Glassworks, brickworks and foundries still stack packed goods by hand near the hot end of their lines, where lifting injures people and heat shortens shifts. The integrators who equip these halls need a floor-standing palletizing robot arm with a carton gripper and a protective cover against heat. They buy 600 a year under framework contracts. Robots must therefore be alike, be accepted against measured values, and be repairable on site, with a cover that comes off while the arm stays assembled.

The robot works three shifts and is moved between lines by fork lift. It must keep hold of goods if power or air fails. Other grippers are already in use, so the tool face is fixed: a 100 mm register, twelve M12 on a 200 mm circle, and a 10 mm dowel hole 80 mm from the centre.

The maker is a machinery builder with fabrication, machining and assembly shops, and regular suppliers of castings, forgings, mouldings, textiles, electronics, drives and fluid power.

| Need | Target or limit |
|---|---|
| Load on the tool face, gripper included | 300 kg |
| Load inertia about the vertical tool axis | 120 kg m² |
| Reach, waist axis to tool axis | at least 2,800 mm |
| Stacking zone | 1,650 to 2,500 mm out, 150 to 2,000 mm high |
| Waist | at least 300°, 75°/s |
| Repeatability | ±1 mm |
| Cartons | 35 kg, 370 to 470 mm wide, held three times over |
| Floor space, controls included | 2,300 x 1,400 mm |
| Mass | 2,500 kg |
| Supply | 400 V three-phase, 12 kVA; air at 6 bar |
| Surroundings | air to 40 °C, radiant heat to 2 kW/m², dust |
| Safety | ISO 10218-1 |

# The design

**1. What the load asks**

The load weighs 300 × 9.81 = 2,940 N. At full reach it tilts the waist with 2.94 × 3.14 = 9.2 kN m, and the arm's own weight brings that to an estimated 14 kN m. Cartons stay level, so the tool needs three positions and one turn about the vertical: four driven axes.

**2. Keep the tool level without a motor**

A six-axis arm would need a pitch drive at the wrist. It would hold 2,940 × 0.255 = 750 N m from the load alone, and add mass and a motor at the hottest place. I use two levelling rods and a bellcrank on the elbow axis instead. The bellcrank's legs are angled so that neither rod reaches dead centre: over the ranges of J2 and J3 the levers never fall below 190 mm (lower rod) and 151 mm (upper rod).

The links are 1,220 and 1,300 mm, the shoulder stands 390 mm forward and the tool axis 255 mm beyond the wrist. The controller keeps lower arm and forearm 40 to 164° apart, which gives 3,140 mm of reach.

**3. Drive the forearm from the shoulder**

A motor and reducer at the elbow weigh about 140 kg and would load J2 with 140 × 9.81 × 1.22 = 1,680 N m. Both therefore sit at the shoulder and turn a 450 mm crank, and a push rod goes to the forearm's tail. The tail is set 12° off the forearm, which centres this parallelogram's range at 28 to 152°. At the ends the rod carries 5,600 / (0.45 × sin 28°) = 26.5 kN. It is bowed 90 mm round the hubs and runs up to 12 mm beside the line between its bearings, so its 96 × 48 mm section sees about 50 MPa.

Lower arm and crank each hang on a reducer from one side. A journal on the arm runs in a spherical roller bearing in the crank's hub, so each steadies the other. I estimate at most 12 kN m of tilt on reducers rated for 15.

**4. Balance J2 with springs**

J2 would have to hold about 8,900 N m, more than its drive gives continuously. A counterweight on a 450 mm arm would need some 840 kg to take 3,700 N m. Two nested springs, 42 N/mm together, do it from the right cheek. With the lower arm level they are compressed 360 mm and pull 15.1 kN on a 245 mm lever, which is 3,700 N m.

**5. Torque, axis by axis**

| Axis | Needs | Gets |
|---|---|---|
| J1 | to turn about 5,500 kg m² | 4,900 N m rated, 12,250 peak; 85°/s in 0.7 s at peak |
| J2 | 5,600 N m held at worst, near 70°, after the balancer | 35 × 210 × 0.86 = 6,300 N m |
| J3 | 5,600 N m held | 6,300 N m up to 86°/s; about 5,400 at 100°/s |
| J4 | to turn 120 kg m² | 880 N m, so 7.3 rad/s² |

All four use cycloidal reducers whose main bearings carry the joint. J1 and J4 have hollow reducers behind a spur stage, so cables or air can pass up the middle. The spur stage costs little accuracy: 0.2 mm of tooth play at 137.5 mm radius, divided by 48, is 0.1 mm at full reach.

**6. Stop a runaway arm**

Four 4 kJ buffers meet flat lugs 2° past the ends of J2 and J3, which bring an estimated 3.5 and 2.5 kJ. Only the controller limits the angle between the two links. If it fails, push rod or tail strikes the lower arm within about 2° and may break, which would let the forearm fall with its load. Lower arm and crank therefore need buffered stops against each other, and the controller must turn back early enough to leave them their stroke, yet still allow the 47° at which shoulder and wrist are 1,650 − 390 − 255 = 1,005 mm apart, for the near edge of the stacking zone; their size and the room at the hubs have to be worked out. J1 turns a full circle, so a fixed block can't stop it. A post drags a swinging lever against a pin, 2° past either end. The 30 × 70 mm S355 lever yields at 30 × 70² / 4 × 345 = 12.7 kN m, before the post does, and is then renewed.

**7. Put the controls in the pedestal**

A separate cabinet would take more floor, so the pedestal is the cabinet. Two stop channels run through stop buttons, mode key, and gate or enabling switch; they drop two contactors and the brake supply. Filtered air splits in two: a fan cools the cabinet, and a blower feeds the hood through a hose. At 180 m³/h each kilowatt warms that second stream by about 17 K.

**8. Dress a moving arm**

One tight skin would tear, and one loose skin would catch. The aluminised cloth is therefore divided where links move. A sewn bellows of 20 rings between two end rings joins turret jacket and shroud. It draws out 460 mm in front, 860 at the sides and 1,860 behind, where the arm asks 290, 370 and 890. Two flat linings slide on each other where the bellcrank turns against the forearm. Slits with hook and loop let panels pass pins and shafts.

**9. Grip cartons**

One jaw is fixed and one slides on two rails. A 50 mm cylinder closes it by drawing in: π/4 × (50² − 20²) × 0.6 = 990 N. A bistable valve and check valves hold the grip if power or air fails. Two cylinder switches and a pressure switch must prove it before a lift.

**Making it at 600 a year**

- Arm links, turret and cheeks: ductile iron, sand cast and milled. Welding such closed, tapering boxes would take long and need stress relief. Castings ask for 1.5° draft and 3 mm of stock on machined faces.
- Wrist housing, horn and bellcrank: cast aluminium, because they ride far out.
- Cheeks, tail and horn: separate castings, screwed on, so that each piece fits our three-axis mill and every seat can be reached. Their dowel holes are reamed together with the neighbour.
- Pedestal: laser-cut S235, welded. It is too tall for our mill, so a finished top plate is screwed on over peel shims until the reducer's seat is flat within 0.05 mm.
- Pins, shafts and collars: turned; bearing seats and seal tracks are ground.
- Gripper: slotted extrusion and laser-cut aluminium plate.
- Bought: motors, reducers, bearings, seals, buffers, rails, cylinder, valves, amplifier, transformer, hose.

**Assembly and service**

1. Weld and anchor the pedestal; shim the top plate; fit the controls.
2. Fit the J1 reducer, then the turret with its cable tube.
3. Build crank and lower arm onto reducers and cheeks. Fit the crank side first, then let the journal enter its bearing, and add the J2 and J3 motors.
4. Add forearm, push rod and J1 motor. Close the balancer in a press and pin it on with the arm upright, where it pulls only 3.6 kN.
5. Add wrist, rod bracket and bellcrank.
6. Lay the harness up the waist tube and along both links, clamped on both sides of each joint. Add the gripper, close the cabinet, pin the levelling rods, dress the robot.

Grease nipples for J2 and J3 stand on the cheeks' edges, clear of the motors.

**Check against the brief**

- 300 kg: within the continuous ratings of J2 and J3 up to 86°/s, but those usually hold in air to 40 °C and the suit's is warmer, so the torque left has to be worked out; the castings are still to be proof-loaded. Near 100°/s J3 relies on short-term torque.
- Inertia of 120 kg m²: met, at 7.3 rad/s².
- Reach: met, 3,140 mm, and still 3,080 mm if the stops between the links bring their limit down to 150°.
- Stacking zone: within the joint ranges, but straight ahead the hose's slack reaches 1,450 mm out, so clearance at the inner edge is to be tested. A 470 mm carton centred there, with the 84 mm deep jaw behind it, reaches in to 1,650 − 235 − 84 = 1,331 mm, so the slack must first be gathered closer to the pedestal; how much of it the waist can spare has to be worked out. The jaws' lower edge rises to 2,490 mm at 2,500 mm out and higher nearer in; on a 150 mm pallet J2 stands at 73 to 81° and J3 at −97 to −60°.
- Waist: the joint gives 360° and 85°/s. Whether the air hose follows a full turn is to be tested.
- Repeatability: to be tested.
- Cartons: width met, 326 to 526 mm between pads. The grip is 2 × 990 × 0.6 / 343 = 3.5 times the weight at 6 bar, if friction is 0.6; to be tested. The pressure switch passes a lift at 5 bar, where that is 2.9, so it must be set above 5.2 bar. The moving jaw hangs 42 mm lower than the fixed one, so its pads sit 42 mm higher on the plate; otherwise the jaws would twist the carton with 990 × 0.042 = 42 N m.
- Floor space: met, about 2,050 × 1,200 mm. No lead hangs from the arm to the floor, since the moving arm would drag it into goods and people. One of the gripper's two spare air leads still ends 140 mm below the jaws, where it can catch on goods, so it must be tied up or taken off. The hose's slack on the floor takes the front 450 mm of the length.
- Mass: 2,060 kg as budgeted, but laps between the split castings may bring it to about 2,280 kg. That estimate is too near the limit to call it met; the drawn pieces must be summed, and the first robot will be weighed.
- Fork lift: two pockets take forks up to 152 × 72 mm, but the anchors must be undone, the skirt come off and the arm be folded back. That pose uses the 40° which the link stops may take away, so it and its balance on the forks have to be worked out.
- Tool face: sizes met, but the air stem's nut and hoses fill the middle of the register. A gripper with a solid spigot needs a ring in its place, open to about 80 mm. Since other grippers are already in use, the stem must instead end above the register, and its hoses and the cable of the grip switches leave at the flange's side; how much thicker that makes the flange has to be worked out.
- Cover off with the arm assembled: missed. The panels open at pins and shafts, but are drawn sewn together and glued to the arm, so seams and fixings need hook and loop too. The bellows' rings are cut closed, so they come off only with the arm taken apart. They need a slit with hook and loop; where it can lie, and how slit rings stay clear of push rod and balancer as the arm moves, has to be worked out.
- Supply: the transformer is rated for 12 kVA. The motors total 30 kW, and J2 and J3 lifting together at 86°/s take 2 × 5,600 × 1.5 = 16.8 kW at the joints, so the amplifier must share the power; the speeds left have to be worked out, then tested over a cycle.
- Holding on failure and heat: provided for, to be tested.
- Dust: not shown. The G3 mat stops only coarse dust, so a finer one is needed; the air it lets through has to be worked out.
- Three shifts: the life of reducers, bearings and springs is still to be calculated.
- Repair on site: a spare cheek, tail or horn won't match its neighbour's dowel holes, so it must come unreamed, to be finished there for larger dowels.
- Acceptance: the values to measure and their limits are still to be agreed with the integrators.
- ISO 10218-1: not met until the links have their stops against each other; the rest is provided for, to be tested.

Two weak spots remain. How the cloth folds over the whole range needs a fitting on the first robot. The cables at the elbow flex as on a radius of about 53 mm where 75 is usual, so their loop must be widened or a cable made for that radius be chosen, before a life test.

The model that follows doesn't yet have the stops between the links, the clear register, the gathered hose, the tied-up air lead, the slits in the bellows, opening seams, a cure for the elbow cables, the finer filter or the higher pressure setting. The first two hold up its release; the rest can be put right on the first robot, before it runs.

design.py (build123d, millimetres) builds the pieces and their assembly, and ends with product, the parts list, where each made piece names the folder of its shop programs. Its other words: bodies: what moves as one, the first standing still; joins: how the copies of a body hold; joints: a tree, each at 0 in the pose drawn; stops: copies that meet at the end of a range; loops: pins that close a linkage; couples: gears, screws, belts and cables; followers: pushed along until they touch; springs: their two ends; cables: drawn only; order: each copy with the way it comes from, and how far; show: about six seconds of the product at work; stands: false if it is held, hung or bolted down; mounted: what a wall, door or bench holds; pushed: stays until it is moved on; slings: cloth or cord fast to two bodies; bends: pressed aside as the other moves; yearly: how many are made in a year; spec: the ratings, loads, sizes and flows of such a product; drives: what moves each axis; tools: tool points with their payload; unit: two parts of one bought reducer or screw; harnesses: wires and cables with their ends, holds and runs, cut to length; tolerances: datums, sizes and fits that matter, by piece. Part 1 of 5:

FILE: design.py
"""Four-axis palletizing robot for 300 kg, on its controller pedestal, with a plate gripper and a heat suit."""
from bisect import bisect
from collections import namedtuple
from contextlib import contextmanager
from functools import cache
from itertools import accumulate
from math import acos, atan2, copysign, cos, degrees, dist, hypot, inf, pi, radians, sin, tan

from build123d import *


# ---------------------------------------------------------------- axes
SHOULDER_OFFSET, SHOULDER_HEIGHT = 390, 1650
LOWER_ARM, FOREARM = 1220, 1300
WRIST_OFFSET, FLANGE_DROP = 255, 120
CRANK, TAIL_RISE = 450, 12  # crank and tail, and the angle between tail and forearm
LOWER_LEG, UPPER_LEG = (550, 290), (-505, 292)  # the two legs of the bellcrank
J1, J2, J3 = 5, 36, 11  # as drawn: waist off the pedestal's front, lower arm off upright, forearm above level
J2_RANGE, J3_RANGE = (-44, 100), (-121, 15)


def polar(radius, angle):
    return radius * cos(radians(angle)), radius * sin(radians(angle))


def circle_of(diameter, count, start=0, skip=()):
    return [polar(diameter / 2, start + 360 * k / count) for k in range(count) if k not in skip]


def grid_of(xs, ys):
    return [(x, y) for x in xs for y in ys]


# The arm's frames lie in its plane, with Z along the pivots toward the robot's left.
BASE = Rot(0, 0, J1)
SIDE = Location(Plane.XZ)
FLIP = Rot(180, 0, 0)
SHOULDER = SIDE * Pos(-SHOULDER_OFFSET, SHOULDER_HEIGHT)
ELBOW = SHOULDER * Pos(*polar(LOWER_ARM, 90 + J2))
WRIST_PIVOT = ELBOW * Pos(*polar(FOREARM, 180 - J3))
AT_LOWER_ARM = SHOULDER * Rot(0, 0, 90 + J2)
AT_FOREARM = ELBOW * Rot(0, 0, 180 - J3)
AT_CRANK = SHOULDER * Rot(0, 0, TAIL_RISE - J3)
AT_PUSH_ROD = SHOULDER * Pos(*polar(CRANK, TAIL_RISE - J3)) * Rot(0, 0, 90 + J2)
AT_LOWER_ROD = SHOULDER * Pos(*LOWER_LEG) * Rot(0, 0, 90 + J2)
AT_UPPER_ROD = ELBOW * Pos(*UPPER_LEG) * Rot(0, 0, 180 - J3)
AT_WRIST = Pos(WRIST_PIVOT.position) * Pos(-WRIST_OFFSET, 0, 0)  # upright, on the J4 axis
AT_TOOL = AT_WRIST * Pos(0, 0, -FLANGE_DROP)
ROD_PLANE = 320

# ---------------------------------------------------------------- features that many pieces share
STOCK, DRAFT, CAST_EDGE, LEAD_IN, SPOT = 3, 1.5, 5, 0.8, 3
PITCH = {3: 0.5, 4: 0.7, 5: 0.8, 6: 1, 8: 1.25, 10: 1.5, 12: 1.75, 16: 2, 20: 2.5}
TAP_DRILL = {3: 2.5, 4: 3.3, 5: 4.2, 6: 5, 8: 6.8, 10: 8.5, 12: 10.2, 16: 14, 20: 17.5}
CLEAR = {3: 3.4, 4: 4.5, 5: 5.5, 6: 6.6, 8: 9, 10: 11, 12: 13.5, 16: 17.5, 20: 22}
HEAD = {3: 5.5, 4: 7, 5: 8.5, 6: 10, 8: 13, 10: 16, 12: 18, 16: 24, 20: 30}
DOWEL, DOWEL_LENGTH = 12, 30
PORT, PORT_PITCH, CORD, GROOVE_DEEP = 10, 1, 3, 2.3  # the O-rings' cord is squeezed by 23%
UP, DOWN = (Align.CENTER, Align.CENTER, Align.MIN), (Align.CENTER, Align.CENTER, Align.MAX)
CENTRE = [(0, 0)]
WAYS = {"+X": Vector(1, 0, 0), "-X": Vector(-1, 0, 0), "+Y": Vector(0, 1, 0), "-Y": Vector(0, -1, 0), "+Z": Vector(0, 0, 1), "-Z": Vector(0, 0, -1)}

# A machined feature. It is cut from the side `way`, starts at `level` on that axis, and stands at `spots` on the other two axes.
# face and flat level a round or an oblong pad; pocket is milled, seat is finished to H7 with a lead-in, and both may start from a `cored` hole;
# sink is a counterbore or spot face; tap and dowel are blind, thread and ream go through;
# port is a fine thread into a grease chamber, or at the mouth of a gallery that is `cored` long.
Cut = namedtuple("Cut", "kind way level spots d depth cored", defaults=(0, 0))


def point_of(cut, spot, deeper=0):
    place = list(spot)
    place.insert("XYZ".index(cut.way[1]), cut.level)
    return Vector(place) - WAYS[cut.way] * deeper


def mouths(cut, deeper=0):
    """A frame at each of a feature's places, with Z out of the metal."""
    return [Location(Plane(point_of(cut, spot, deeper), x_dir=WAYS["+Y" if "X" in cut.way else "+X"], z_dir=WAYS[cut.way])) for spot in cut.spots]


def spun(*profile):
    """A solid of revolution about Z from (radius, z) corners."""
    with BuildPart() as part:
        with BuildSketch(Plane.XZ):
            Polygon(*profile, align=None)
        revolve(axis=Axis.Z)
    return part.part


def ring(outside, inside, low, high):
    return spun((inside / 2, low), (outside / 2, low), (outside / 2, high), (inside / 2, high))


def room_of(cut):
    """The metal that a feature takes away, at its own origin."""
    if cut.kind == "flat":
        return Solid.make_box(*cut.d, 2 * STOCK, Plane((-cut.d[0] / 2, -cut.d[1] / 2, 0)))
    if cut.kind == "face":
        return ring(cut.d + 10, 0, 0, 2 * STOCK)
    r, floor = cut.d / 2, -cut.depth
    if cut.kind == "seat":
        return spun((0, floor), (r, floor), (r, -LEAD_IN), (r + LEAD_IN, 0), (0, 0))
    if cut.kind == "tap":
        core, drilled = TAP_DRILL[cut.d] / 2, floor - 3 * PITCH[cut.d]
        return spun((0, drilled - core * tan(radians(20))), (core, drilled), (core, floor), (r, floor), (r, 0), (0, 0))
    if cut.kind == "port" and cut.cored:
        core = (cut.d - PORT_PITCH) / 2
        return spun((0, -cut.cored), (core, -cut.cored), (core, floor), (r, floor), (r, 0), (0, 0))
    if cut.kind == "dowel":
        return spun((0, floor - 2 - r * tan(radians(20))), (r - 0.15, floor - 2), (r - 0.15, floor), (r, floor), (r, 0), (0, 0))
    return ring(cut.d, 0, floor, 0)


def machine(*cuts):
    """Takes these features out of the part that is being built."""
    if cuts:
        add([at * room for cut, room in zip(cuts, map(room_of, cuts)) for at in mouths(cut)], mode=Mode.SUBTRACT)


def threads_of(*cuts):
    return [{"male": False, "d": cut.d, "pitch": PORT_PITCH if cut.kind == "port" else PITCH[cut.d],
             "from": list(point_of(cut, spot)), "to": list(point_of(cut, spot, cut.depth))}
            for cut in cuts if cut.kind in ("tap", "thread", "port") for spot in cut.spots]


def screw_holes(way, level, spots, size, through, sunk=0):
    """Clearance holes, with a counterbore or spot face if they are sunk."""
    holes = [Cut("drill", way, level, spots, CLEAR[size], through)]
    return [Cut("sink", way, level, spots, int(HEAD[size] + 2), sunk), *holes] if sunk else holes


def fixture_holes(top, bottom, *spots):  # they hold a wide piece on the mill's plate
    return Cut("fixture", "+Z", top, spots, 7, top - bottom)


def ports(way, level, spots, through):
    return Cut("port", way, level, spots, PORT, through)


def outline(*corners):
    """A face from (x, y, corner radius) corners."""
    clockwise = sum(a[0] * b[1] - a[1] * b[0] for a, b in zip(corners, corners[1:] + corners[:1])) < 0
    with BuildSketch() as sketch:
        Polygon(*(corner[:2] for corner in corners[::-1 if clockwise else 1]), align=None)
        for radius in sorted({corner[2] for corner in corners} - {0}):
            vertices = sketch.vertices()
            fillet([min(vertices, key=lambda v: hypot(v.X - x, v.Y - y)) for x, y, r in corners if r == radius], radius)
    face = sketch.face()
    return face if face.normal_at().Z > 0 else -face


def oblong(x0, y0, x1, y1, radius):
    return outline((x0, y0, radius), (x1, y0, radius), (x1, y1, radius), (x0, y1, radius))


def slab(face, low, high, parting, edge=CAST_EDGE):
    """A cast plate with that outline at the parting, drafted both ways, with rounded edges."""
    with BuildPart() as part:
        for end in (low, high):
            if end != parting:
                extrude(Pos(0, 0, parting) * (face if end > parting else -face), abs(end - parting), taper=DRAFT)
        if edge:
            fillet([e for end in (low, high) if end != parting for e in part.edges().filter_by_position(Axis.Z, end - 0.01, end + 0.01)], edge)
    return part.part


def boss(x, y, radius, low, high, parting):
    """A round cast boss, drafted both ways."""
    lean = tan(radians(DRAFT))
    return Pos(x, y) * spun((0, low), (radius - lean * (parting - low), low), (radius, parting), (radius - lean * (high - parting), high), (0, high))


def cast_hole(x, y, diameter, low, high, parting):
    """A hole that the sand of both flasks leaves; it is narrowest at the parting."""
    lean, radius = tan(radians(DRAFT)), diameter / 2
    return Pos(x, y) * spun((0, low), (radius + lean * (parting - low), low), (radius, parting), (radius + lean * (high - parting), high), (0, high))


def cast_dish(x, y, radius, mouth, floor, edge=CAST_EDGE):
    """A round hollow that narrows toward its floor."""
    with BuildPart() as part:
        revolve(Plane.XZ * outline((0, mouth, 0), (radius, mouth, 0), (radius - tan(radians(DRAFT)) * abs(floor - mouth), floor, edge), (0, floor, 0)), Axis.Z)
    return Pos(x, y) * part.part


def beam(rows, parting, corner, wall=0):
    """A flowing box beam along X through rows (x, y0, y1, z0, z1), or with a wall the room inside it."""
    lean = tan(radians(DRAFT + 0.5))
    with BuildPart() as part:
        for x, y0, y1, z0, z1 in rows:
            y0, y1, z0, z1 = y0 + wall, y1 - wall, z0 + wall, z1 - wall
            under, over = lean * (parting - z0), lean * (z1 - parting)
            with BuildSketch(Plane.YZ.offset(x)):
                add(outline((y0, parting, 0), (y0 + under, z0, corner - wall), (y1 - under, z0, corner - wall),
                            (y1, parting, 0), (y1 - over, z1, corner - wall), (y0 + over, z1, corner - wall)))
        loft()
    return part.part


def slot(x0, y0, x1, y1, width):
    with BuildSketch() as sketch:
        SlotCenterPoint(((x0 + x1) / 2, (y0 + y1) / 2), (x1, y1), width)
    return sketch.face()


def machined(blank, *cuts):
    with BuildPart() as part:
        add(blank)
        machine(*cuts)
    return part.part


def plate(face, thickness, *cuts):
    with BuildPart() as part:
        extrude(face, thickness)
        machine(*cuts)
    return part.part


# A turned piece along Z from 0: outside and inside are steps of (diameter, z where it ends); a diameter of 0 is solid.
# A third size makes the step a cone that ends at that diameter, such as the ramp on which a seal's lip is led onto its track.
Turned = namedtuple("Turned", "outside inside", defaults=((),))


def contour(steps, bore=False):
    """The (radius, z) corners of such steps, with a lead-in at each end that isn't a cone."""
    points, z = [], 0
    for diameter, end, *cone in steps:
        points += [corner for corner in ((diameter / 2, z), ((cone or [diameter])[0] / 2, end)) if corner not in points]
        z = end
    lead = LEAD_IN if bore else -LEAD_IN
    (first, _), (last, _) = points[0], points[-1]
    return [*([(first + lead, 0), (first, LEAD_IN)] if first and len(steps[0]) == 2 else points[:1]), *points[1:-1],
            *([(last, z - LEAD_IN), (last + lead, z)] if last and len(steps[-1]) == 2 else points[-1:])]


def turned(shape, *cuts):
    inside = contour(shape.inside, bore=True) if shape.inside else [(0, 0), (0, shape.outside[-1][1])]
    return machined(spun(*contour(shape.outside), *inside[::-1]), *cuts)


# ---------------------------------------------------------------- standard parts
# Every screw, stud and nut is set with thread locker, which also seals the threads that reach into grease.
def make_screw(size, length):  # ISO 4762, class 12.9
    with BuildPart() as screw:
        add(spun((0, -length), (size / 2 - 0.6, -length), (size / 2, 0.6 - length), (size / 2, 0), (HEAD[size] / 2, 0),
                 (HEAD[size] / 2, 0.9 * size), (0.44 * HEAD[size], size), (0, size)))
        with BuildSketch(Plane.XY.offset(size)):
            RegularPolygon(0.4 * size, 6, major_radius=False)
        extrude(amount=-0.55 * size, mode=Mode.SUBTRACT)
    return screw.part


def make_keeper_screw():  # ISO 10642 M12x30
    with BuildPart() as screw:
        add(spun((0, -30), (4.8, -30), (6, -28.8), (6, -7.44), (13.44, 0), (0, 0)))
        with BuildSketch():
            RegularPolygon(4, 6, major_radius=False)
        extrude(amount=-5, mode=Mode.SUBTRACT)
    return screw.part


def make_button_screw(size, length):  # ISO 7380
    with BuildPart() as screw:
        with BuildSketch(Plane.XZ):
            with BuildLine():
                rim, crown = (0.875 * size, 0.08 * size), (0.35 * size, 0.55 * size)
                Polyline(crown, (0, 0.55 * size), (0, -length), (size / 2 - 0.6, -length), (size / 2, 0.6 - length), (size / 2, 0), (rim[0], 0), rim)
                RadiusArc(rim, crown, -size)
            make_face()
        revolve(axis=Axis.Z)
        with BuildSketch(Plane.XY.offset(0.2 * size)):
            RegularPolygon(0.3 * size, 6, major_radius=False)
        extrude(amount=size, mode=Mode.SUBTRACT)
    return screw.part


def make_nut(size, across, height):
    with BuildPart() as nut:
        with BuildSketch():
            RegularPolygon(across / 2, 6, major_radius=False)
            Circle(size / 2, mode=Mode.SUBTRACT)
        extrude(amount=height)
    return nut.part


def make_pin(diameter, length):
    return spun((0, 0), *contour([(diameter, length)]), (0, length))


def make_stud(size, length):
    return ring(size, 0, -length, 0)


def make_washer(outside, inside, thickness):
    return ring(outside, inside, 0, thickness)


def make_grease_nipple():  # DIN 71412 A
    with BuildPart() as nipple:
        with BuildSketch():
            RegularPolygon(5.5, 6, major_radius=False, rotation=30)
        extrude(amount=3)
        add(spun((0, -5.5), (PORT / 2 - 0.6, -5.5), (PORT / 2, -4.9), (PORT / 2, 0), (3, 3), (2.45, 4.4), (2.45, 5.8), (3.25, 6.8), (3.25, 7.9),
                 (1.6, 10.5), (1, 10.5), (1, 10), (0, 10)))
        with Locations((0, 0, 9.6)):
            Sphere(0.9)
        add(ring(2.5, 0, -5.5, 3), mode=Mode.SUBTRACT)
    return nipple.part


def make_port_plug():  # DIN 906
    with BuildPart() as plug:
        Cylinder(PORT / 2, 8, align=DOWN)
        with BuildSketch():
            RegularPolygon(2.5, 6, major_radius=False)
        extrude(amount=-4, mode=Mode.SUBTRACT)
    return plug.part


def groove(bore, low):
    """The room of an O-ring in a face."""
    return ring(bore + 2 * CORD, bore - CORD, low, low + GROOVE_DEEP)


def make_o_ring(bore, cord=CORD):
    with BuildPart() as seal:
        Torus((bore + cord) / 2, cord / 2)
    return seal.part


def make_shaft_seal(shaft, outside, width):  # DIN 3760 type A; the air side lies on z = 0
    r, room = shaft / 2, (outside - shaft) / 2
    case = [(0.93, 0), (1, 0.1), (1, 0.9), (0.93, 1), (0.76, 1), (0.72, 0.95), (0.72, 0.28)]
    lip = [(0.3, 0.28), (0.25, 0.42), (0.3, 0.56), (0.36, 0.8), (0.3, 0.95), (0.23, 0.95), (0, 0.72), (0.2, 0.28), (0.22, 0)]
    return spun(*((r + a * room, b * width) for a, b in case), *((r + a * width, b * width) for a, b in lip))


# At rated speed with 300 kg, and with their fall during the stroke, J2 brings 3.5 kJ and J3 2.5 kJ to one buffer of 4 kJ.
BUFFER_D, BUFFER_HEIGHT, BUFFER_SCREW, BUFFER_STUD = 125, 100, 16, 20


def make_stop_pad():
    stud, rim = BUFFER_SCREW / 2, BUFFER_D / 2
    return spun((0, -BUFFER_STUD), (stud, -BUFFER_STUD), (stud, 0), (rim, 0), (rim, BUFFER_HEIGHT - 2), (rim - 2, BUFFER_HEIGHT), (0, BUFFER_HEIGHT))


CLAMP_HEIGHT, CLAMP_BORE, CLAMP_SCREWS = 40, 21, [(0, -19), (0, 19)]


def make_cable_clamp():  # two-piece block; the bundle runs along X
    with BuildPart() as clamp:
        extrude(oblong(-15, -28, 15, 28, 4), CLAMP_HEIGHT)
        with Locations((0, 0, CLAMP_HEIGHT / 2)):
            Cylinder(CLAMP_BORE / 2, 30, rotation=(0, 90, 0), mode=Mode.SUBTRACT)
        machine(*screw_holes("+Z", CLAMP_HEIGHT, CLAMP_SCREWS, 6, CLAMP_HEIGHT, 9))
    return clamp.part


def clamp_screws(x, y, angle):
    return [(x + dx, y + dy) for dx, dy in circle_of(2 * CLAMP_SCREWS[1][1], 2, angle + 90)]


def clamp_cuts(way, level, x, y, angle):
    return [Cut("pocket", way, level + SPOT * WAYS[way].Z, [(x, y)], 66, SPOT), Cut("tap", way, level, clamp_screws(x, y, angle), 6, 11)]


def make_cable_bush(hole, bore, length):  # split rubber bush; its collar lies on z = 0
    return spun((bore / 2 + 2, -length), (hole / 2, -length), (hole / 2, 0), (hole / 2 + 4, 0), (hole / 2 + 4, 4), (bore / 2 + 2, 4), (bore / 2, 2),
                (bore / 2, 2 - length))


# ---------------------------------------------------------------- motors and reducers, bought
# A motor's flange lies on z = 0, its body above and its keyed shaft below.
Motor = namedtuple("Motor", "side length flange pilot bolts screw shaft key end_screw")
MAIN_MOTOR = Motor(side=176, length=245, flange=17, pilot=114.3, bolts=200, screw=12, shaft=35, key=10, end_screw=10)
ARM_MOTOR = MAIN_MOTOR._replace(side=220, bolts=235)
WRIST_MOTOR = Motor(side=130, length=180, flange=12, pilot=110, bolts=145, screw=8, shaft=24, key=8, end_screw=8)
SHAFT_SHOULDER, SHAFT_END, KEY_RISE, ENCODER_HEIGHT, SOCKET_SPACING, MOTOR_RING = 25, 59, 3.3, 45, 44, 120


def motor_bolts(motor, x=0, y=0):
    return [(x + dx, y + dy) for dx, dy in circle_of(motor.bolts, 4, 45)]


def motor_socket(motor, power):
    """The mouth of the power or the encoder socket; both are angled toward the flange."""
    return Pos((0.5 if power else -0.5) * SOCKET_SPACING, -motor.side / 2 - 18, motor.length - 45) * FLIP


def make_motor(motor):
    half, bore = motor.side / 2, 0.28 * motor.side
    with BuildPart() as body:
        with BuildSketch():
            Rectangle(motor.side, motor.side)
            Circle(motor.bolts / 2 + motor.screw, mode=Mode.INTERSECT)
        extrude(amount=motor.flange)
        with BuildSketch(Plane.XY.offset(motor.flange)) as stator:
            Rectangle(motor.side - 2, motor.side - 2)
            chamfer(stator.vertices(), 0.31 * motor.side)
        extrude(amount=motor.length - motor.flange)
        Cylinder(motor.pilot / 2 - 0.02, 6, align=DOWN)
        with Locations((0, -half - 12, motor.length - 20)):
            Box(SOCKET_SPACING + 30, 42, 30)
        for power, diameter in ((True, 26), (False, 15)):
            with Locations(motor_socket(motor, power)):
                Cylinder(diameter / 2, 12, align=DOWN)
        # bearing seats, air gap and the room of the brake
        add(spun((0, -6), (motor.shaft / 2 + 4.03, -6), (motor.shaft / 2 + 4.03, 35), (bore, 35), (bore, motor.length - 70), (12.53, motor.length - 70),
                 (12.53, motor.length - 50), (0.36 * motor.side, motor.length - 50), (0.36 * motor.side, motor.length), (0, motor.length)), mode=Mode.SUBTRACT)
        add(groove(MOTOR_RING, 0), mode=Mode.SUBTRACT)
        machine(Cut("drill", "+Z", motor.flange, motor_bolts(motor), CLEAR[motor.screw], motor.flange))
    return body.part


def shaft_thread(motor):
    return Cut("tap", "-Z", -SHAFT_END, CENTRE, motor.end_screw, 24)


def make_rotor(motor):
    neck, magnets = motor.shaft / 2 + 4, 0.28 * motor.side - 1
    with BuildPart() as rotor:
        add(spun((0, -SHAFT_END), (motor.shaft / 2 - 0.01, -SHAFT_END), (motor.shaft / 2 - 0.01, -SHAFT_SHOULDER), (neck, -SHAFT_SHOULDER), (neck, 35.1),
                 (magnets, 35.1), (magnets, motor.length - 70.1), (12.5, motor.length - 70.1), (12.5, motor.length + 15), (0, motor.length + 15)))
        with Locations((motor.shaft / 2 - 1, 0, -(SHAFT_END + SHAFT_SHOULDER) / 2)):
            Box(8, motor.key - 0.04, 28)  # DIN 6885 key
        machine(shaft_thread(motor))
    return rotor.part


def make_brake(motor):
    return ring(0.72 * motor.side, 27, motor.length - 50, motor.length)


def make_encoder(motor):
    with BuildPart() as cap:
        with BuildSketch(Plane.XY.offset(motor.length)):
            RegularPolygon(0.42 * motor.side, 8, major_radius=False, rotation=22.5)
        extrude(amount=ENCODER_HEIGHT, taper=8)
        fillet(cap.edges().group_by(Axis.Z)[-1], 6)
        add(ring(27, 0, motor.length, motor.length + 17), mode=Mode.SUBTRACT)
    return cap.part


# A cycloidal reducer's case is screwed down on z = 0; its output face is at `height`. The main bearings and lip seal are inside it.
# The two rings are the bores of the O-rings in the case's back and in the output face; they lie inside the screws, which stay dry.
# The J1 pinion takes the place of three of the turret's screws.
Reducer = namedtuple("Reducer", "flange thick body spigot deep output height bore passage case_ring out_ring case_screw case_bolts out_screw out_bolts")
WAIST_REDUCER = Reducer(flange=520, thick=30, body=460, spigot=420, deep=40, output=440, height=162, bore=154, passage=120, case_ring=None, out_ring=325,
                        case_screw=12, case_bolts=circle_of(490, 20, 9), out_screw=16, out_bolts=circle_of(380, 24, -35, skip=(21, 22, 23)))
ARM_REDUCER = Reducer(flange=395, thick=24, body=350, spigot=330, deep=8, output=320, height=146, bore=55, passage=46, case_ring=340, out_ring=250,
                      case_screw=12, case_bolts=circle_of(372, 24, 7.5), out_screw=16, out_bolts=circle_of(286, 12))
WRIST_REDUCER = Reducer(flange=262, thick=20, body=218, spigot=214, deep=8, output=176, height=69, bore=86, passage=86, case_ring=219, out_ring=100,
                        case_screw=10, case_bolts=circle_of(240, 12, 15, skip=(2, 3)), out_screw=10, out_bolts=circle_of(140, 12, 15))
WAIST_DRAIN = ports("-Z", -WAIST_REDUCER.deep, [(-150, 0)], WAIST_REDUCER.deep + 4)


def case_holes(reducer):
    return Cut("drill", "+Z", reducer.thick, reducer.case_bolts, CLEAR[reducer.case_screw], reducer.thick)


def output_holes(reducer):
    return Cut("tap", "+Z", reducer.height, reducer.out_bolts, reducer.out_screw, 2 * reducer.out_screw)


def make_reducer_case(reducer, *cuts):
    race, top = reducer.output / 2, reducer.height - 16
    with BuildPart() as case:
        add(spun((reducer.passage / 2, -reducer.deep), (reducer.spigot / 2 - 0.03, -reducer.deep), (reducer.spigot / 2 - 0.03, 0), (reducer.flange / 2, 0),
                 (reducer.flange / 2, reducer.thick), (reducer.body / 2, reducer.thick), (reducer.body / 2, top), (race + 0.05, top), (race + 0.05, top - 12),
                 (race + 6, top - 18), (race + 6, 18), (race + 0.05, 12), (race + 0.05, 4), (reducer.passage / 2, 4)))
        if reducer.case_ring:
            add(groove(reducer.case_ring, 0), mode=Mode.SUBTRACT)
        machine(case_holes(reducer), *cuts)
    return case.part


def input_bearing(radius, z, half):
    return [(radius, z - half), (radius + 5, z - half), (radius + 5, z + half), (radius, z + half)]


def make_reducer_output(reducer):
    race, top = reducer.output / 2 - 0.03, reducer.height - 16
    with BuildPart() as output:
        add(spun((reducer.bore / 2, 8), (race, 8), (race, 12.1), (race + 5.9, 18.1), (race + 5.9, top - 18.1), (race, top - 12.1),
                 (race, reducer.height - 0.5), (race - 0.5, reducer.height), (reducer.bore / 2, reducer.height),
                 *input_bearing(reducer.bore / 2, reducer.height / 2, -6.05)))
        add(groove(reducer.out_ring, reducer.height - GROOVE_DEEP), mode=Mode.SUBTRACT)
        machine(output_holes(reducer))
    return output.part


def make_arm_input_gear():
    """Sleeve on the motor's shaft, which ends in the sun gear of the reducer's first stage."""
    with BuildPart() as gear:
        add(spun((5.5, -SHAFT_END - 1), (17.5, -SHAFT_END - 1), (17.5, -SHAFT_SHOULDER), (26.5, -SHAFT_SHOULDER), (26.5, -75), (17, -85), (17, -115),
                 (22, -120), (22, -ARM_INPUT_END), (5.5, -ARM_INPUT_END)))
        with Locations((ARM_MOTOR.shaft / 2, 0, -SHAFT_SHOULDER)):
            Box(2 * KEY_RISE, ARM_MOTOR.key, SHAFT_END - SHAFT_SHOULDER, align=DOWN, mode=Mode.SUBTRACT)
    return gear.part


ARM_INPUT_END, ARM_RATIO = 180, 210

# ---------------------------------------------------------------- spur stages of J1 and J4
# The centre gear sits on the hollow input of the reducer, round the passage for cables or air.
Stage = namedtuple("Stage", "motor pinion gear ratio bore bolts screw sleeve bearing")
MODULE, BACKLASH, GEAR_WIDTH, PINION_WIDTH, WASHER_THICK = 2.5, 0.1, 25, 35, 4
WAIST_STAGE = Stage(MAIN_MOTOR, pinion=26, gear=110, ratio=48, bore=112, bolts=circle_of(134, 6), screw=8, sleeve=177, bearing=112)
WRIST_STAGE = Stage(WRIST_MOTOR, pinion=32, gear=80, ratio=36.75, bore=52, bolts=circle_of(70, 6), screw=6, sleeve=85, bearing=59.5)


def centres(stage):
    return MODULE * (stage.pinion + stage.gear) / 2


def gear_face(teeth):
    """Involute teeth of 20 degrees, with a tooth on +X; the blank gives their tips."""
    pitch = MODULE * teeth / 2
    base, root, tip = pitch * cos(radians(20)), pitch - 1.25 * MODULE, pitch + 1.1 * MODULE

    def half_tooth(radius):
        roll = acos(min(1, base / radius))
        return degrees((pi * MODULE / 2 - BACKLASH) / (2 * pitch) + tan(radians(20)) - radians(20) - tan(roll) + roll)
    radii = [root + (tip - root) * k / 6 for k in range(7)]
    rising, falling = ([polar(r, way * half_tooth(r)) for r in radii] for way in (-1, 1))
    with BuildLine() as tooth:
        Spline(*rising)
        Line(rising[-1], falling[-1])
        Spline(*falling)
        ThreePointArc(falling[0], polar(root, 180 / teeth), polar(root, 360 / teeth - half_tooth(root)))
    return Face(Wire([edge.rotate(Axis.Z, 360 * k / teeth) for k in range(teeth) for edge in tooth.edges()]))


def pinion_blank(stage):
    return Turned([(MODULE * (stage.pinion + 2), PINION_WIDTH)], [(stage.motor.shaft, PINION_WIDTH)])


def gear_blank(stage):
    return Turned([(MODULE * (stage.gear + 2), GEAR_WIDTH)], [(stage.bore, GEAR_WIDTH)])


def gear_holes(stage):
    return screw_holes("+Z", GEAR_WIDTH, stage.bolts, stage.screw, GEAR_WIDTH, 9)


def gear_cuts(stage):
    return [*gear_holes(stage), fixture_holes(GEAR_WIDTH, 0, *circle_of(0.75 * MODULE * stage.gear, 3, 30))]


def make_pinion(stage):
    with BuildPart() as pinion:
        add(turned(pinion_blank(stage)))
        extrude(gear_face(stage.pinion), PINION_WIDTH, mode=Mode.INTERSECT)
        with Locations((stage.motor.shaft / 2, 0)):
            Box(2 * KEY_RISE, stage.motor.key, PINION_WIDTH, align=UP, mode=Mode.SUBTRACT)  # keyway to DIN 6885
    return pinion.part


def make_centre_gear(stage):
    with BuildPart() as gear:
        add(turned(gear_blank(stage), *gear_cuts(stage)))
        extrude(gear_face(stage.gear), GEAR_WIDTH, mode=Mode.INTERSECT)
    return gear.part


def end_washer(motor):
    return Turned([(motor.shaft + 10, WASHER_THICK)], [(CLEAR[motor.end_screw], WASHER_THICK)])


def make_end_washer(motor):
    return turned(end_washer(motor))


def input_holes(stage):
    return Cut("tap", "+Z", 0, stage.bolts, stage.screw, 16)


def make_hollow_input(stage, reducer):
    inside, spigot, outside = stage.bore / 2 - 3, stage.bore / 2 - 0.02, reducer.bore / 2 - 0.05
    return machined(spun((inside, -stage.sleeve), (outside, -stage.sleeve), *input_bearing(outside, -stage.bearing, 6), (outside, 0), (spigot, 0),
                         (spigot, 6), (inside, 6)),
                    input_holes(stage))


# ---------------------------------------------------------------- rod pivots
# A pivot's frame lies on the boss that carries the pin, with Z toward the eye. The eye holds a lip seal and a double-row taper roller unit 55 x 90 x 54.
JOURNAL, PIN_D, BOSS_R, BOSS_LENGTH, PIN_FLANGE = 55, 65, 60, 65, 10
EYE_R, EYE_WIDTH, EYE_GAP, SEAL_D, UNIT_D, UNIT_WIDTH, UNIT_AT = 64, 70, 10, 85, 90, 54, 22
CAP_THICK, CAP_SUNK, KEEPER_THICK = 12, 6.5, 9
PIN_BOLTS, CAP_BOLTS = circle_of(88, 4, 45), circle_of(108, 4, 45)
PIN_LENGTH = PIN_FLANGE + BOSS_LENGTH + UNIT_AT + UNIT_WIDTH - 0.5
SEAL_WIDTH, RAMP, RAMP_D = 8, 4, 61.5  # the seal's ramp, to DIN 3760
PIN_SHOULDER = PIN_FLANGE + BOSS_LENGTH + UNIT_AT
ROD_PIN = Turned([(106, PIN_FLANGE), (PIN_D - 0.02, PIN_SHOULDER - RAMP), (PIN_D - 0.02, PIN_SHOULDER, RAMP_D), (JOURNAL + 0.01, PIN_LENGTH)])  # g6 and k5
ROD_PIN_CUTS = [Cut("tap", "+Z", PIN_LENGTH, CENTRE, 12, 25), *screw_holes("-Z", 0, PIN_BOLTS, 8, PIN_FLANGE)]
KEEPER = Turned([(68, KEEPER_THICK)], [(CLEAR[12], KEEPER_THICK)])
KEEPER_SINK = 26.9  # takes an ISO 10642 M12 head
ROD_CAP = Turned([(UNIT_D - 0.1, 4), (124, 4 + CAP_THICK)], [(80, 11), (0, 4 + CAP_THICK)])
ROD_CAP_CUTS = screw_holes("+Z", 4 + CAP_THICK, CAP_BOLTS, 6, CAP_THICK, CAP_SUNK)


def around(x, y, spots):
    return [(x + dx, y + dy) for dx, dy in spots]


def pin_seat(x, y, back, way):
    """Bore and tapped holes for a pin whose flange lies at `back`, on the side `way`."""
    return [Cut("seat", way, back, [(x, y)], PIN_D, BOSS_LENGTH, PIN_D - 12), Cut("tap", way, back, around(x, y, PIN_BOLTS), 8, 18)]


def pin_seat_from_front(x, y, back, way):
    """The same, bored from the eye's side."""
    seat, holes = pin_seat(x, y, back, way)
    return [seat._replace(way="-Z" if way == "+Z" else "+Z", level=back - BOSS_LENGTH * WAYS[way].Z), seat._replace(depth=LEAD_IN + 2), holes]


def eye_seat(x, y, top, width=EYE_WIDTH):
    """Bearing seat (N7), seal seat and the cap's holes in an eye whose cap lies at `top`."""
    deep = EYE_GAP + EYE_WIDTH - UNIT_AT
    return [Cut("seat", "+Z", top, [(x, y)], UNIT_D - 0.03, deep, SEAL_D - 12),
            Cut("seat", "-Z", top - width, [(x, y)], SEAL_D, width + 0.5 - deep, SEAL_D - 12),
            Cut("tap", "+Z", top, around(x, y, CAP_BOLTS), 6, 13)]


def both_faces(x, y, radius, low, high):
    return [Cut("face", "-Z", low, [(x, y)], 2 * radius), Cut("face", "+Z", high, [(x, y)], 2 * radius)]


def make_rod_pin():
    return turned(ROD_PIN, *ROD_PIN_CUTS)


def make_keeper():
    with BuildPart() as keeper:
        add(turned(Turned(KEEPER.outside)))
        with Locations((0, 0, KEEPER_THICK)):
            CounterSinkHole(CLEAR[12] / 2, KEEPER_SINK / 2, counter_sink_angle=90)
    return keeper.part


def make_rod_cap():
    return turned(ROD_CAP, *ROD_CAP_CUTS)


def make_unit_outer_ring():
    return spun((39, 0), (UNIT_D / 2 - 1, 0), (UNIT_D / 2, 1), (UNIT_D / 2, UNIT_WIDTH - 1), (UNIT_D / 2 - 1, UNIT_WIDTH), (39, UNIT_WIDTH), (35, 30), (35, 24))


def make_unit_inner_ring():
    return spun((JOURNAL / 2, 0), (34, 0), (34, 2), (38.6, 2), (34.93, 24), (34.93, 30), (38.6, UNIT_WIDTH - 2), (34, UNIT_WIDTH - 2), (34, UNIT_WIDTH),
                (JOURNAL / 2, UNIT_WIDTH))


# ---------------------------------------------------------------- forks of elbow and wrist
# The shaft slides into the forearm's hub by hand, and the keepers on its ends clamp inner rings and collars against the hub.
# The wrist turns in two 30211 bearings; the shims under the caps are chosen to set their preload. Each seal stops on a lip of its ear.
# The elbow's long ears take no thrust: each holds a sealed, preset double-row unit, whose two rows thrust against each other.
# Its outer ring is clamped between a lip and a retainer, and its inner ring on the shaft, so the shaft also ties the ears together.
HUB_HALF, EAR_INNER, EAR_OUTER, EAR_R, CONE_AT = 70, 75, 120, 84, 88
TAPER_D, TAPER_WIDTH, CONE_WIDTH, CUP_WIDTH, SHIM = 100, 22.75, 21, 18, 1
EAR_LIP, EAR_LIP_D = 2, 93
OUTBOARD = 165  # the pivots of bellcrank and balancer on the ends of the elbow shaft
FORK_SPIGOT = EAR_OUTER - CONE_AT - TAPER_WIDTH - SHIM
FORK_CAP_HEIGHT, FORK_BOLTS = FORK_SPIGOT + CAP_THICK, circle_of(128, 6)
FORK_CAP = Turned([(TAPER_D - 0.1, FORK_SPIGOT), (148, FORK_CAP_HEIGHT)], [(88, 11), (0, FORK_CAP_HEIGHT)])
FORK_CAP_CUTS = screw_holes("+Z", FORK_CAP_HEIGHT, FORK_BOLTS, 6, CAP_THICK, CAP_SUNK)
SEAL_COLLAR = Turned([(66.5, RAMP, 70), (70, CONE_AT - HUB_HALF)], [(JOURNAL + 0.15, CONE_AT - HUB_HALF)])
ELBOW_EAR, ELBOW_UNIT_AT, ELBOW_LIP_D, RETAINER_GAP = 128, 80, 82, 0.3
RETAINER_AT = ELBOW_EAR + RETAINER_GAP
RETAINER = Turned([(148, CAP_THICK)], [(UNIT_D + 0.1, ELBOW_UNIT_AT + UNIT_WIDTH - RETAINER_AT), (ELBOW_LIP_D, CAP_THICK)])
RETAINER_CUTS = screw_holes("+Z", CAP_THICK, FORK_BOLTS, 6, CAP_THICK, CAP_SUNK)
ELBOW_COLLAR = Turned([(68, ELBOW_UNIT_AT - HUB_HALF)], [(JOURNAL + 0.15, ELBOW_UNIT_AT - HUB_HALF)])
SPACER_LENGTH = OUTBOARD + UNIT_AT - ELBOW_UNIT_AT - UNIT_WIDTH
SPACER = Turned([(PIN_D, SPACER_LENGTH - RAMP), (PIN_D, SPACER_LENGTH, RAMP_D)], [(JOURNAL + 0.15, SPACER_LENGTH)])
ELBOW_SHAFT, WRIST_SHAFT = 2 * (OUTBOARD + UNIT_AT + UNIT_WIDTH) - 1, 2 * (CONE_AT + CONE_WIDTH) - 1


def end_holes(length, size, depth):
    return [Cut("tap", "-Z", 0, CENTRE, size, depth), Cut("tap", "+Z", length, CENTRE, size, depth)]


def shaft_blank(length):
    return Turned([(JOURNAL - 0.01, length)])  # h6


def make_shaft(length):
    return turned(shaft_blank(length), *end_holes(length, 12, 25))


def make_fork_cap():
    return turned(FORK_CAP, *FORK_CAP_CUTS)


def make_retainer():
    return turned(RETAINER, *RETAINER_CUTS)


def make_elbow_collar():
    return turned(ELBOW_COLLAR)


def make_seal_collar():
    return turned(SEAL_COLLAR)


def make_spacer():
    return turned(SPACER)


def make_bearing_cup():  # its back lies on z = 0
    return spun((41.2, 0), (TAPER_D / 2 - 1.5, 0), (TAPER_D / 2, 1.5), (TAPER_D / 2, CUP_WIDTH), (46, CUP_WIDTH))


def make_bearing_cone():  # with its rollers as one ring
    front = TAPER_WIDTH - CONE_WIDTH
    return spun((JOURNAL / 2, front), (33, front), (33, 4), (42.2, 4), (45.93, CUP_WIDTH), (38, 19.5), (38, TAPER_WIDTH), (JOURNAL / 2 + 2, TAPER_WIDTH),
                (JOURNAL / 2, TAPER_WIDTH - 2))


# ---------------------------------------------------------------- pedestal, welded
# The pedestal is too tall for the mill. Its finished top plate is therefore never welded: it is screwed to the welded frame
# on shims, which are peeled until the reducer's seat lies flat within 0.05 mm
FLOOR_THICK, WALL, TOP_THICK, TOP_FACED, PEDESTAL_HEIGHT = 25, 10, 30, 1, 1165
TOP_UNDER, TOP_SIZE, FRAME_OPENING = PEDESTAL_HEIGHT - TOP_THICK, (750, 730), (610, 580)
WALL_TOP, INSIDE_HALF, FRONT, BULKHEAD_X, GUSSET_AT = TOP_UNDER - SHIM - FLOOR_THICK, 330, 350, 120, 280
TOP_SCREWS = grid_of((-255, -85, 85, 255), (-312, 312)) + grid_of((-328, 328), (-180, 0, 180))
TOP_BOLTS, TOP_FRAME_CUTS = screw_holes("+Z", TOP_THICK, TOP_SCREWS, 16, TOP_THICK, 16.5), [Cut("thread", "+Z", FLOOR_THICK, TOP_SCREWS, 16, FLOOR_THICK)]
# The post of J1's stop is a wedge that points away from the axis. The lever bends at 165 kN on its nose; the post would yield at 270 kN.
POST_AT, POST_BACK, POST_NOSE, POST_HEIGHT, POST_FOOT, POST_PARTING, POST_SCREWS = 324, -43, 47, 150, 35, 20, grid_of((-92, 92), (-24, 24))
POST_BOLTS = screw_holes("+Z", POST_FOOT, POST_SCREWS, 20, POST_FOOT, SPOT)
STOP_POST_CUTS = [Cut("flat", "-Z", 0, CENTRE, (250, 110)), *POST_BOLTS]
ANCHORS = grid_of((-450, -350, 350, 450), (-515, 515))
# A fork lift carries the robot from behind by two pockets, with the skirt off and the arm folded back to J2 -44, J3 -6.
POCKET_SIZE, POCKET_WALL, POCKET_LENGTH = (160, 80), 4, 600
TOP_PLATE_HOLE = WAIST_REDUCER.spigot - 10
TOP_SEAT = TOP_THICK - TOP_FACED
TOP_PLATE_CUTS = [Cut("pocket", "+Z", TOP_THICK, CENTRE, WAIST_REDUCER.flange + 4, TOP_FACED, TOP_PLATE_HOLE),
                  Cut("seat", "+Z", TOP_SEAT, CENTRE, WAIST_REDUCER.spigot, TOP_SEAT, TOP_PLATE_HOLE),
                  Cut("thread", "+Z", TOP_SEAT, WAIST_REDUCER.case_bolts, 12, TOP_SEAT),
                  *TOP_BOLTS, Cut("thread", "+Z", TOP_THICK, [(POST_AT + y, -x) for x, y in POST_SCREWS], 20, TOP_THICK),
                  fixture_holes(TOP_THICK, 0, *grid_of((-270, 270), (-250, 250)))]
DOOR_THICK, DOOR_HEIGHTS, SWITCH_HEIGHTS = 3, (100, 490, 815, 1060), (540, 765)
SIDE_WALL_CUTS = [Cut("tap", "+X", FRONT, [(z, WALL / 2) for z in DOOR_HEIGHTS + SWITCH_HEIGHTS], 5, 12)]
AIR_STUB_AT, AIR_STUB_D, AIR_STUB_WALL, AIR_STUB_LENGTH = 450, 76.1, 3.2, 90
# Room air enters the pedestal's front through a filter. A blower on the hatch sends it to the hood, from where it runs down inside the suit over the motors.
# The fan in the bulkhead sends a second stream through the cabinet, which leaves by the door. The hatch also opens the way to J1's grease drain.
HATCH, HATCH_LAP, FILTER_AT, FILTER_SIZE, BLOWER_HOLES = (-150, 320, 150, 1020), 25, 165, (400, 200), circle_of(150, 4, 45)
HATCH_SCREWS, FILTER_SCREWS = grid_of((-163, 163), (330, 557, 783, 1010)), grid_of((-210, 210), (0, 85))
FRONT_WALL_CUTS = [Cut("thread", "-Z", 0, HATCH_SCREWS + around(0, FILTER_AT, FILTER_SCREWS), 5, WALL)]
# Each outrigger is a welded box: a sole, two side plates with an eye at the tip, and a strip that is bent over its top and both ends.
LEG_LENGTH, LEG_WIDTH, LEG_HEIGHT, LEG_NOSE, LEG_CAP = 700, 100, 112, 25, 3
LEG_ROOT, LEG_SPLAY, LEG_FOOT, LEG_EYE_D, LEG_EYE_AT = (-480, 44), 45, 655, 50, 68
LEG_INSIDE = LEG_WIDTH - 2 * WALL
SOLE_CUTS = [Cut("thread", "+Z", WALL, [(LEG_FOOT, 0)], 12, WALL)]


def floor_plate_face():
    with BuildSketch() as sketch:
        add(symmetric((-640, 210, 20), (-500, 230, 20), (-500, 550, 40), (500, 550, 40), (500, 310, 20), (380, 290, 20)))
        with Locations(ANCHORS):
            Circle(CLEAR[20] / 2, mode=Mode.SUBTRACT)
        add([oblong(-300, -290, 80, 290, 60), oblong(-230, 375, 230, 475, 30), oblong(-230, -475, 230, -375, 30)], mode=Mode.SUBTRACT)
    return sketch.face()


def side_wall_face():
    return outline((-480, FLOOR_THICK, 0), (FRONT, FLOOR_THICK, 0), (FRONT, WALL_TOP, 0), (-FRONT - 15, WALL_TOP, 0), (-480, 560, 100))


def front_wall_face():
    with BuildSketch() as sketch:
        add(oblong(-INSIDE_HALF, FLOOR_THICK, INSIDE_HALF, WALL_TOP, 0))
        add(oblong(*HATCH, 40), mode=Mode.SUBTRACT)
        with Locations((0, FILTER_AT)):
            RectangleRounded(FILTER_SIZE[0] - 30, FILTER_SIZE[1] - 30, 20, mode=Mode.SUBTRACT)
    return sketch.face()


def hatch_face():
    left, low, right, high = HATCH
    with BuildSketch() as sketch:
        add(oblong(left - HATCH_LAP, low - HATCH_LAP, right + HATCH_LAP, high + HATCH_LAP, 8))
        with Locations(HATCH_SCREWS + around(0, AIR_STUB_AT, BLOWER_HOLES)):
            Circle(CLEAR[6] / 2, mode=Mode.SUBTRACT)
        with Locations((0, AIR_STUB_AT)):
            Circle(AIR_STUB_D / 2 - AIR_STUB_WALL, mode=Mode.SUBTRACT)
    return sketch.face()


def top_frame_face():
    with BuildSketch() as sketch:
        RectangleRounded(*TOP_SIZE, 40)
        RectangleRounded(*FRAME_OPENING, 40, mode=Mode.SUBTRACT)
    return sketch.face()


def stop_post_casting():
    with BuildPart() as part:
        add(slab(oblong(-116, POST_BACK - 3, 116, POST_NOSE + 3, 12), -STOCK, POST_FOOT, POST_PARTING, 2))
        add(slab(outline((-62, POST_BACK, 10), (62, POST_BACK, 10), (19, POST_NOSE, 10), (-19, POST_NOSE, 10)), POST_PARTING, POST_HEIGHT, POST_PARTING, 2))
    return part.part


def gusset_face():
    wide, high = POCKET_SIZE
    return outline((0, high, 0), (wide, high, POCKET_WALL), (wide, 0, 0), (200, 0, 0), (200, high + 20, 10), (20, 700, 10), (0, 700, 0))


def top_plate_face():
    with BuildSketch() as sketch:
        RectangleRounded(*TOP_SIZE, 40)
        Circle(TOP_PLATE_HOLE / 2, mode=Mode.SUBTRACT)
    return sketch.face()


def outrigger_face():
    with BuildSketch() as sketch:
        add(outline((0, 0, 0), (LEG_LENGTH, 0, 0), (LEG_LENGTH, LEG_HEIGHT, LEG_NOSE), (0, LEG_HEIGHT, LEG_NOSE)))
        with Locations((LEG_FOOT, LEG_EYE_AT)):
            Circle(LEG_EYE_D / 2, mode=Mode.SUBTRACT)
    return sketch.face()


def sole_face():
    return oblong(0, -LEG_INSIDE / 2, LEG_LENGTH, LEG_INSIDE / 2, 0)


def make_floor_plate():
    return plate(floor_plate_face(), FLOOR_THICK, *FLOOR_PLATE_CUTS)


def make_side_wall():
    return plate(side_wall_face(), WALL, *SIDE_WALL_CUTS)


def make_front_wall():
    return plate(front_wall_face(), WALL, *FRONT_WALL_CUTS)


def make_hatch():
    return plate(hatch_face(), DOOR_THICK)


def make_top_frame():
    return plate(top_frame_face(), FLOOR_THICK, *TOP_FRAME_CUTS)


def make_stop_post():
    return machined(stop_post_casting(), *STOP_POST_CUTS)


def make_air_filter():
    wide, high = FILTER_SIZE
    with BuildPart() as cassette:
        Box(wide + 40, high, 3, align=UP)
        Box(wide, high, 25, align=UP)
        with GridLocations(1, 18, 1, 9):
            Box(wide - 40, 14, 25, align=UP, mode=Mode.SUBTRACT)
        machine(Cut("drill", "+Z", 3, FILTER_SCREWS, CLEAR[5], 3))
    return cassette.part


BLOWER_D, BLOWER_LENGTH, BLOWER_THREADS = 200, 130, Cut("tap", "+Z", 0, BLOWER_HOLES, 5, 10)


def make_blower():  # its outlet lies on z = 0
    outlet, rim = AIR_STUB_D / 2 - AIR_STUB_WALL, BLOWER_D / 2
    return machined(spun((outlet, 0), (rim - 10, 0), (rim, -10), (rim, 25 - BLOWER_LENGTH), (60, -BLOWER_LENGTH), (55, -BLOWER_LENGTH),
                         (rim - 12, 28 - BLOWER_LENGTH), (rim - 12, -30), (outlet, -12)), BLOWER_THREADS)


def make_air_stub():
    return ring(AIR_STUB_D, AIR_STUB_D - 2 * AIR_STUB_WALL, 0, AIR_STUB_LENGTH)


def make_gusset():
    return plate(gusset_face(), WALL)


def make_fork_pocket():
    with BuildPart() as tube:
        with BuildSketch():
            RectangleRounded(*POCKET_SIZE, 2 * POCKET_WALL)
            RectangleRounded(*(side - 2 * POCKET_WALL for side in POCKET_SIZE), POCKET_WALL, mode=Mode.SUBTRACT)
        extrude(amount=POCKET_LENGTH)
    return tube.part


def make_top_plate():
    return plate(top_plate_face(), TOP_THICK, *TOP_PLATE_CUTS)


def make_outrigger():
    return plate(outrigger_face(), WALL)


def make_outrigger_sole():
    return plate(sole_face(), WALL, *SOLE_CUTS)


def make_outrigger_cap():
    with BuildPart() as cap:
        with BuildSketch(Plane.XZ):
            for inset, mode in ((0, Mode.ADD), (LEG_CAP, Mode.SUBTRACT)):
                tip, top, radius = LEG_LENGTH - inset, LEG_HEIGHT - inset, LEG_NOSE - inset
                add(outline((inset, WALL, 0), (tip, WALL, 0), (tip, top, radius), (inset, top, radius)), mode=mode)
        extrude(amount=LEG_INSIDE / 2, both=True)
    return cap.part

def make_levelling_foot():
    return spun((0, 0), (25, 0), (25, 4), (10, 10), (6, 10), (6, 50), (0, 50))


# ---------------------------------------------------------------- controller on the pedestal's bulkhead
# A unit: its middle on the bulkhead, its box, and its screws in a back plate.
Unit = namedtuple("Unit", "at box screw holes")
UNIT_PLATE = 3
AMPLIFIER = Unit((-125, 730), (360, 380, 185), 6, grid_of((-150, 150), (-200, 200)))
CONTACTORS = Unit((200, 450), (110, 80, 95), 5, [(0, -50), (0, 50)])
POWER_SUPPLY = Unit((260, 700), (97, 160, 60), 5, [(0, -90), (0, 90)])
BATTERY_BOX = Unit((5, 652), (70, 140, 42), 5, [(0, -80), (0, 80)])  # outside on the switch plate, so that cells are changed with the cabinet shut
AIR_VALVE = Unit((40, 400), (60, 90, 50), 5, [(0, -55), (0, 55)])
RESISTOR = Unit((-190, 160), (240, 160, 165), 5, grid_of((-90, 90), (-90, 90)))  # a cycle with 300 kg returns 1 kW on average
UNITS = {"Servo amplifier": AMPLIFIER, "Contactor pair": CONTACTORS, "Power supply": POWER_SUPPLY, "Air valve": AIR_VALVE, "Braking resistor": RESISTOR}
FAN_AT, FAN_HOLES, BUSH_AT = (-40, 1040), grid_of((-52.5, 52.5), (-52.5, 52.5)), (0, 190)
EARTH_STUDS = {"inlet": (150, 660), "door": (-250, 1050), "turret": (-110, 300), "amplifier": (-160, 985), "supply": (165, 795), "switch plate": (125, 615),
               "transformer": (115, 340)}  # one lug on each
GROMMET_AT, GROMMET_HOLE = (290, 870), 20
BOARD_AT, BOARD_SIZE, BOARD_THICK, BOARD_RISE, BOARD_HOLES = (200, 1000), (220, 140), 1.6, 10, grid_of((-105, 0, 105), (-64, 64))
TUBE_D, TUBE_BORE, BUSH_BORE = 95, 84, 40
BULKHEAD_CUTS = [*(Cut("thread", "+Z", WALL, around(*unit.at, unit.holes), unit.screw, WALL) for unit in UNITS.values()),
                 Cut("thread", "+Z", WALL, around(*FAN_AT, FAN_HOLES), 4, WALL), Cut("thread", "+Z", WALL, around(*BOARD_AT, BOARD_HOLES), 3, WALL)]
TRANSFORMER_AT, TRANSFORMER_HOLES, TRANSFORMER_HEIGHT = (240, 195), grid_of((-85, 85), (-90, 90)), 250
FLOOR_PLATE_CUTS = [Cut("thread", "+Z", FLOOR_THICK, around(*TRANSFORMER_AT, TRANSFORMER_HOLES), 8, FLOOR_THICK)]
# Switches and sockets sit on a plate of their own, so that the door comes off with nothing but its earth lead.
# The cell's socket leads to the gate, and to the stop and reset buttons outside the fence.
ISOLATOR_AT, INLET_AT, STOP_AT, AIR_INLET_AT, MODE_AT = (200, 570), (200, 730), (110, 730), (110, 570), (110, 650)
PENDANT_AT, CELL_AT, SIGNALS_AT = (285, 730), (285, 650), (285, 570)
DOOR_HOLES = {ISOLATOR_AT: 22.5, INLET_AT: 40.5, STOP_AT: 22.5, AIR_INLET_AT: 16.5, MODE_AT: 22.5, PENDANT_AT: 20.5, CELL_AT: 16.5, SIGNALS_AT: 16.5,
              BATTERY_BOX.at: 16.5}
DOOR_HALF, WALL_EDGE, SWITCH_PLATE, PILLAR_D, PILLAR_LENGTH = INSIDE_HALF + 22, INSIDE_HALF + WALL / 2, (-40, 520, 785), 16, FRONT - BULKHEAD_X - WALL
PILLARS = grid_of((72,), SWITCH_HEIGHTS)
SWITCH_PLATE_CUTS = [Cut("thread", "+Z", DOOR_THICK, around(*BATTERY_BOX.at, BATTERY_BOX.holes), BATTERY_BOX.screw, DOOR_THICK)]
HINGE_HEIGHTS, KNUCKLE_D, KNUCKLE_LENGTH, HINGE_PIN_D = (220, 920), 16, 50, 8
PILLAR_HOLE = Cut("tap", "+Z", PILLAR_LENGTH, CENTRE, 5, 12)
SWITCH_SCREWS = PILLARS + grid_of((WALL_EDGE,), SWITCH_HEIGHTS)
DOOR_SCREWS = grid_of((WALL_EDGE,), DOOR_HEIGHTS)  # the door opens only with a tool


def bulkhead_face():
    with BuildSketch() as sketch:
        add(oblong(-INSIDE_HALF, FLOOR_THICK, INSIDE_HALF, WALL_TOP, 0))
        add(oblong(2 - FRAME_OPENING[1] / 2, FLOOR_THICK, FRAME_OPENING[1] / 2 - 2, TOP_UNDER - 2, 0))
        add(oblong(-182, TOP_UNDER - 13, 182, TOP_UNDER + 13, 5), mode=Mode.SUBTRACT)  # room for the reducer's spigot
        for at, diameter in ((FAN_AT, 116), (BUSH_AT, TUBE_BORE), (GROMMET_AT, GROMMET_HOLE)):
            with Locations(at):
                Circle(diameter / 2, mode=Mode.SUBTRACT)
    return sketch.face()


def door_face():
    left, low, high = SWITCH_PLATE
    with BuildSketch() as sketch:
        add(oblong(-DOOR_HALF, FLOOR_THICK + 3, DOOR_HALF, WALL_TOP - 3, 8))
        add(oblong(left - 2, low - 2, 2 * DOOR_HALF, high + 2, 8), mode=Mode.SUBTRACT)
        with Locations(DOOR_SCREWS):
            Circle(CLEAR[6] / 2, mode=Mode.SUBTRACT)
        with Locations((-185, 640), (-185, 170), (180, 170)):  # air outlets at the amplifier, the resistor and the transformer
            with GridLocations(130, 20, 2, 10):
                SlotOverall(110, 8, mode=Mode.SUBTRACT)
    return sketch.face()


def switch_plate_face():
    left, low, high = SWITCH_PLATE
    with BuildSketch() as sketch:
        add(oblong(left, low, DOOR_HALF, high, 6))
        for at, diameter in [*DOOR_HOLES.items(), *((at, CLEAR[6]) for at in SWITCH_SCREWS)]:
            with Locations(at):
                Circle(diameter / 2, mode=Mode.SUBTRACT)
    return sketch.face()


def make_switch_plate():
    return plate(switch_plate_face(), DOOR_THICK, *SWITCH_PLATE_CUTS)


def make_pillar():
    return machined(ring(PILLAR_D, 0, 0, PILLAR_LENGTH), PILLAR_HOLE)


def make_bulkhead():
    return plate(bulkhead_face(), WALL, *BULKHEAD_CUTS)


def make_door():
    return plate(door_face(), DOOR_THICK)


def make_unit(unit, fins=0):
    wide, high, deep = unit.box
    with BuildPart() as part:
        Box(wide, high + 40, UNIT_PLATE, align=UP)
        Box(wide, high, deep, align=UP)
        chamfer(part.edges().group_by(Axis.Z)[-1], 4)
        if fins:
            with Locations((0, 0, deep)):
                with GridLocations(wide / (fins + 1), 1, fins, 1):
                    Box(wide / (2 * fins + 2), 0.7 * high, 0.12 * deep, align=DOWN, mode=Mode.SUBTRACT)
        machine(Cut("drill", "+Z", UNIT_PLATE, unit.holes, CLEAR[unit.screw], UNIT_PLATE))
    return part.part


def make_battery_box():
    with BuildPart() as box:
        add(make_unit(BATTERY_BOX))
        Cylinder(8, 2 * DOOR_THICK, align=DOWN)  # the bush of its lead
    return box.part


def make_hinge_knuckle():  # drop-shaped, with two flats for the weld
    with BuildPart() as knuckle:
        with BuildSketch():
            Circle(KNUCKLE_D / 2)
            Rectangle(KNUCKLE_D / 2, KNUCKLE_D / 2, align=(Align.MIN, Align.MIN))
            Circle(HINGE_PIN_D / 2 + 0.05, mode=Mode.SUBTRACT)
        extrude(amount=KNUCKLE_LENGTH)
    return knuckle.part


def make_hinge_pin():
    shank = HINGE_PIN_D / 2
    return spun((0, -KNUCKLE_LENGTH), (shank - 1, -KNUCKLE_LENGTH), (shank, 2 - KNUCKLE_LENGTH), (shank, KNUCKLE_LENGTH), (7, KNUCKLE_LENGTH),
                (5, KNUCKLE_LENGTH + 5), (0, KNUCKLE_LENGTH + 6))


def make_transformer():
    with BuildPart() as part:
        Box(196, 220, 5, align=UP)
        Box(86, 220, TRANSFORMER_HEIGHT - 25, align=UP)
        with BuildSketch(Plane.XY.offset(50)):
            with GridLocations(1, 76, 1, 3):
                RectangleRounded(140, 72, 25)
        extrude(amount=130)
        with Locations((0, 0, TRANSFORMER_HEIGHT)):
            Box(140, 210, 25, align=DOWN)  # covered terminals
        machine(Cut("drill", "+Z", 5, TRANSFORMER_HOLES, CLEAR[8], 5))
    return part.part


def make_fan():
    with BuildPart() as fan:
        with BuildSketch():
            RectangleRounded(120, 120, 6)
            Circle(57, mode=Mode.SUBTRACT)
            Circle(24)
            with PolarLocations(40, 7):
                Rectangle(38, 3, rotation=15)
        extrude(amount=38)
        machine(Cut("drill", "+Z", 38, FAN_HOLES, CLEAR[4], 38))
    return fan.part


def make_door_fitting(hole, collar, *front):
    """The part of a switch or inlet that goes through the switch plate from outside; front is its shape as (radius, z) corners."""
    return spun((0, -DOOR_THICK - 12), (hole / 2 - 0.25, -DOOR_THICK - 12), (hole / 2 - 0.25, 0), (collar / 2, 0), *front)


def make_isolator_knob():
    with BuildPart() as knob:
        add(make_door_fitting(DOOR_HOLES[ISOLATOR_AT], 64, (32, 8), (24, 14), (0, 14)))
        extrude(oblong(-7, -24, 7, 24, 5), 36)
    return knob.part


def make_mode_key():
    with BuildPart() as switch:
        add(make_door_fitting(DOOR_HOLES[MODE_AT], 30, (15, 10), (11, 14), (0, 14)))
        extrude(oblong(-1.25, -11, 1.25, 11, 1), 38)
    return switch.part


def make_socket(at, thread):
    collar = thread + 6
    return make_door_fitting(DOOR_HOLES[at], collar, (collar / 2, 3), (thread / 2, 3), (thread / 2, 12), (thread / 2 - 1.5, 12), (thread / 2 - 1.5, 1), (0, 1))
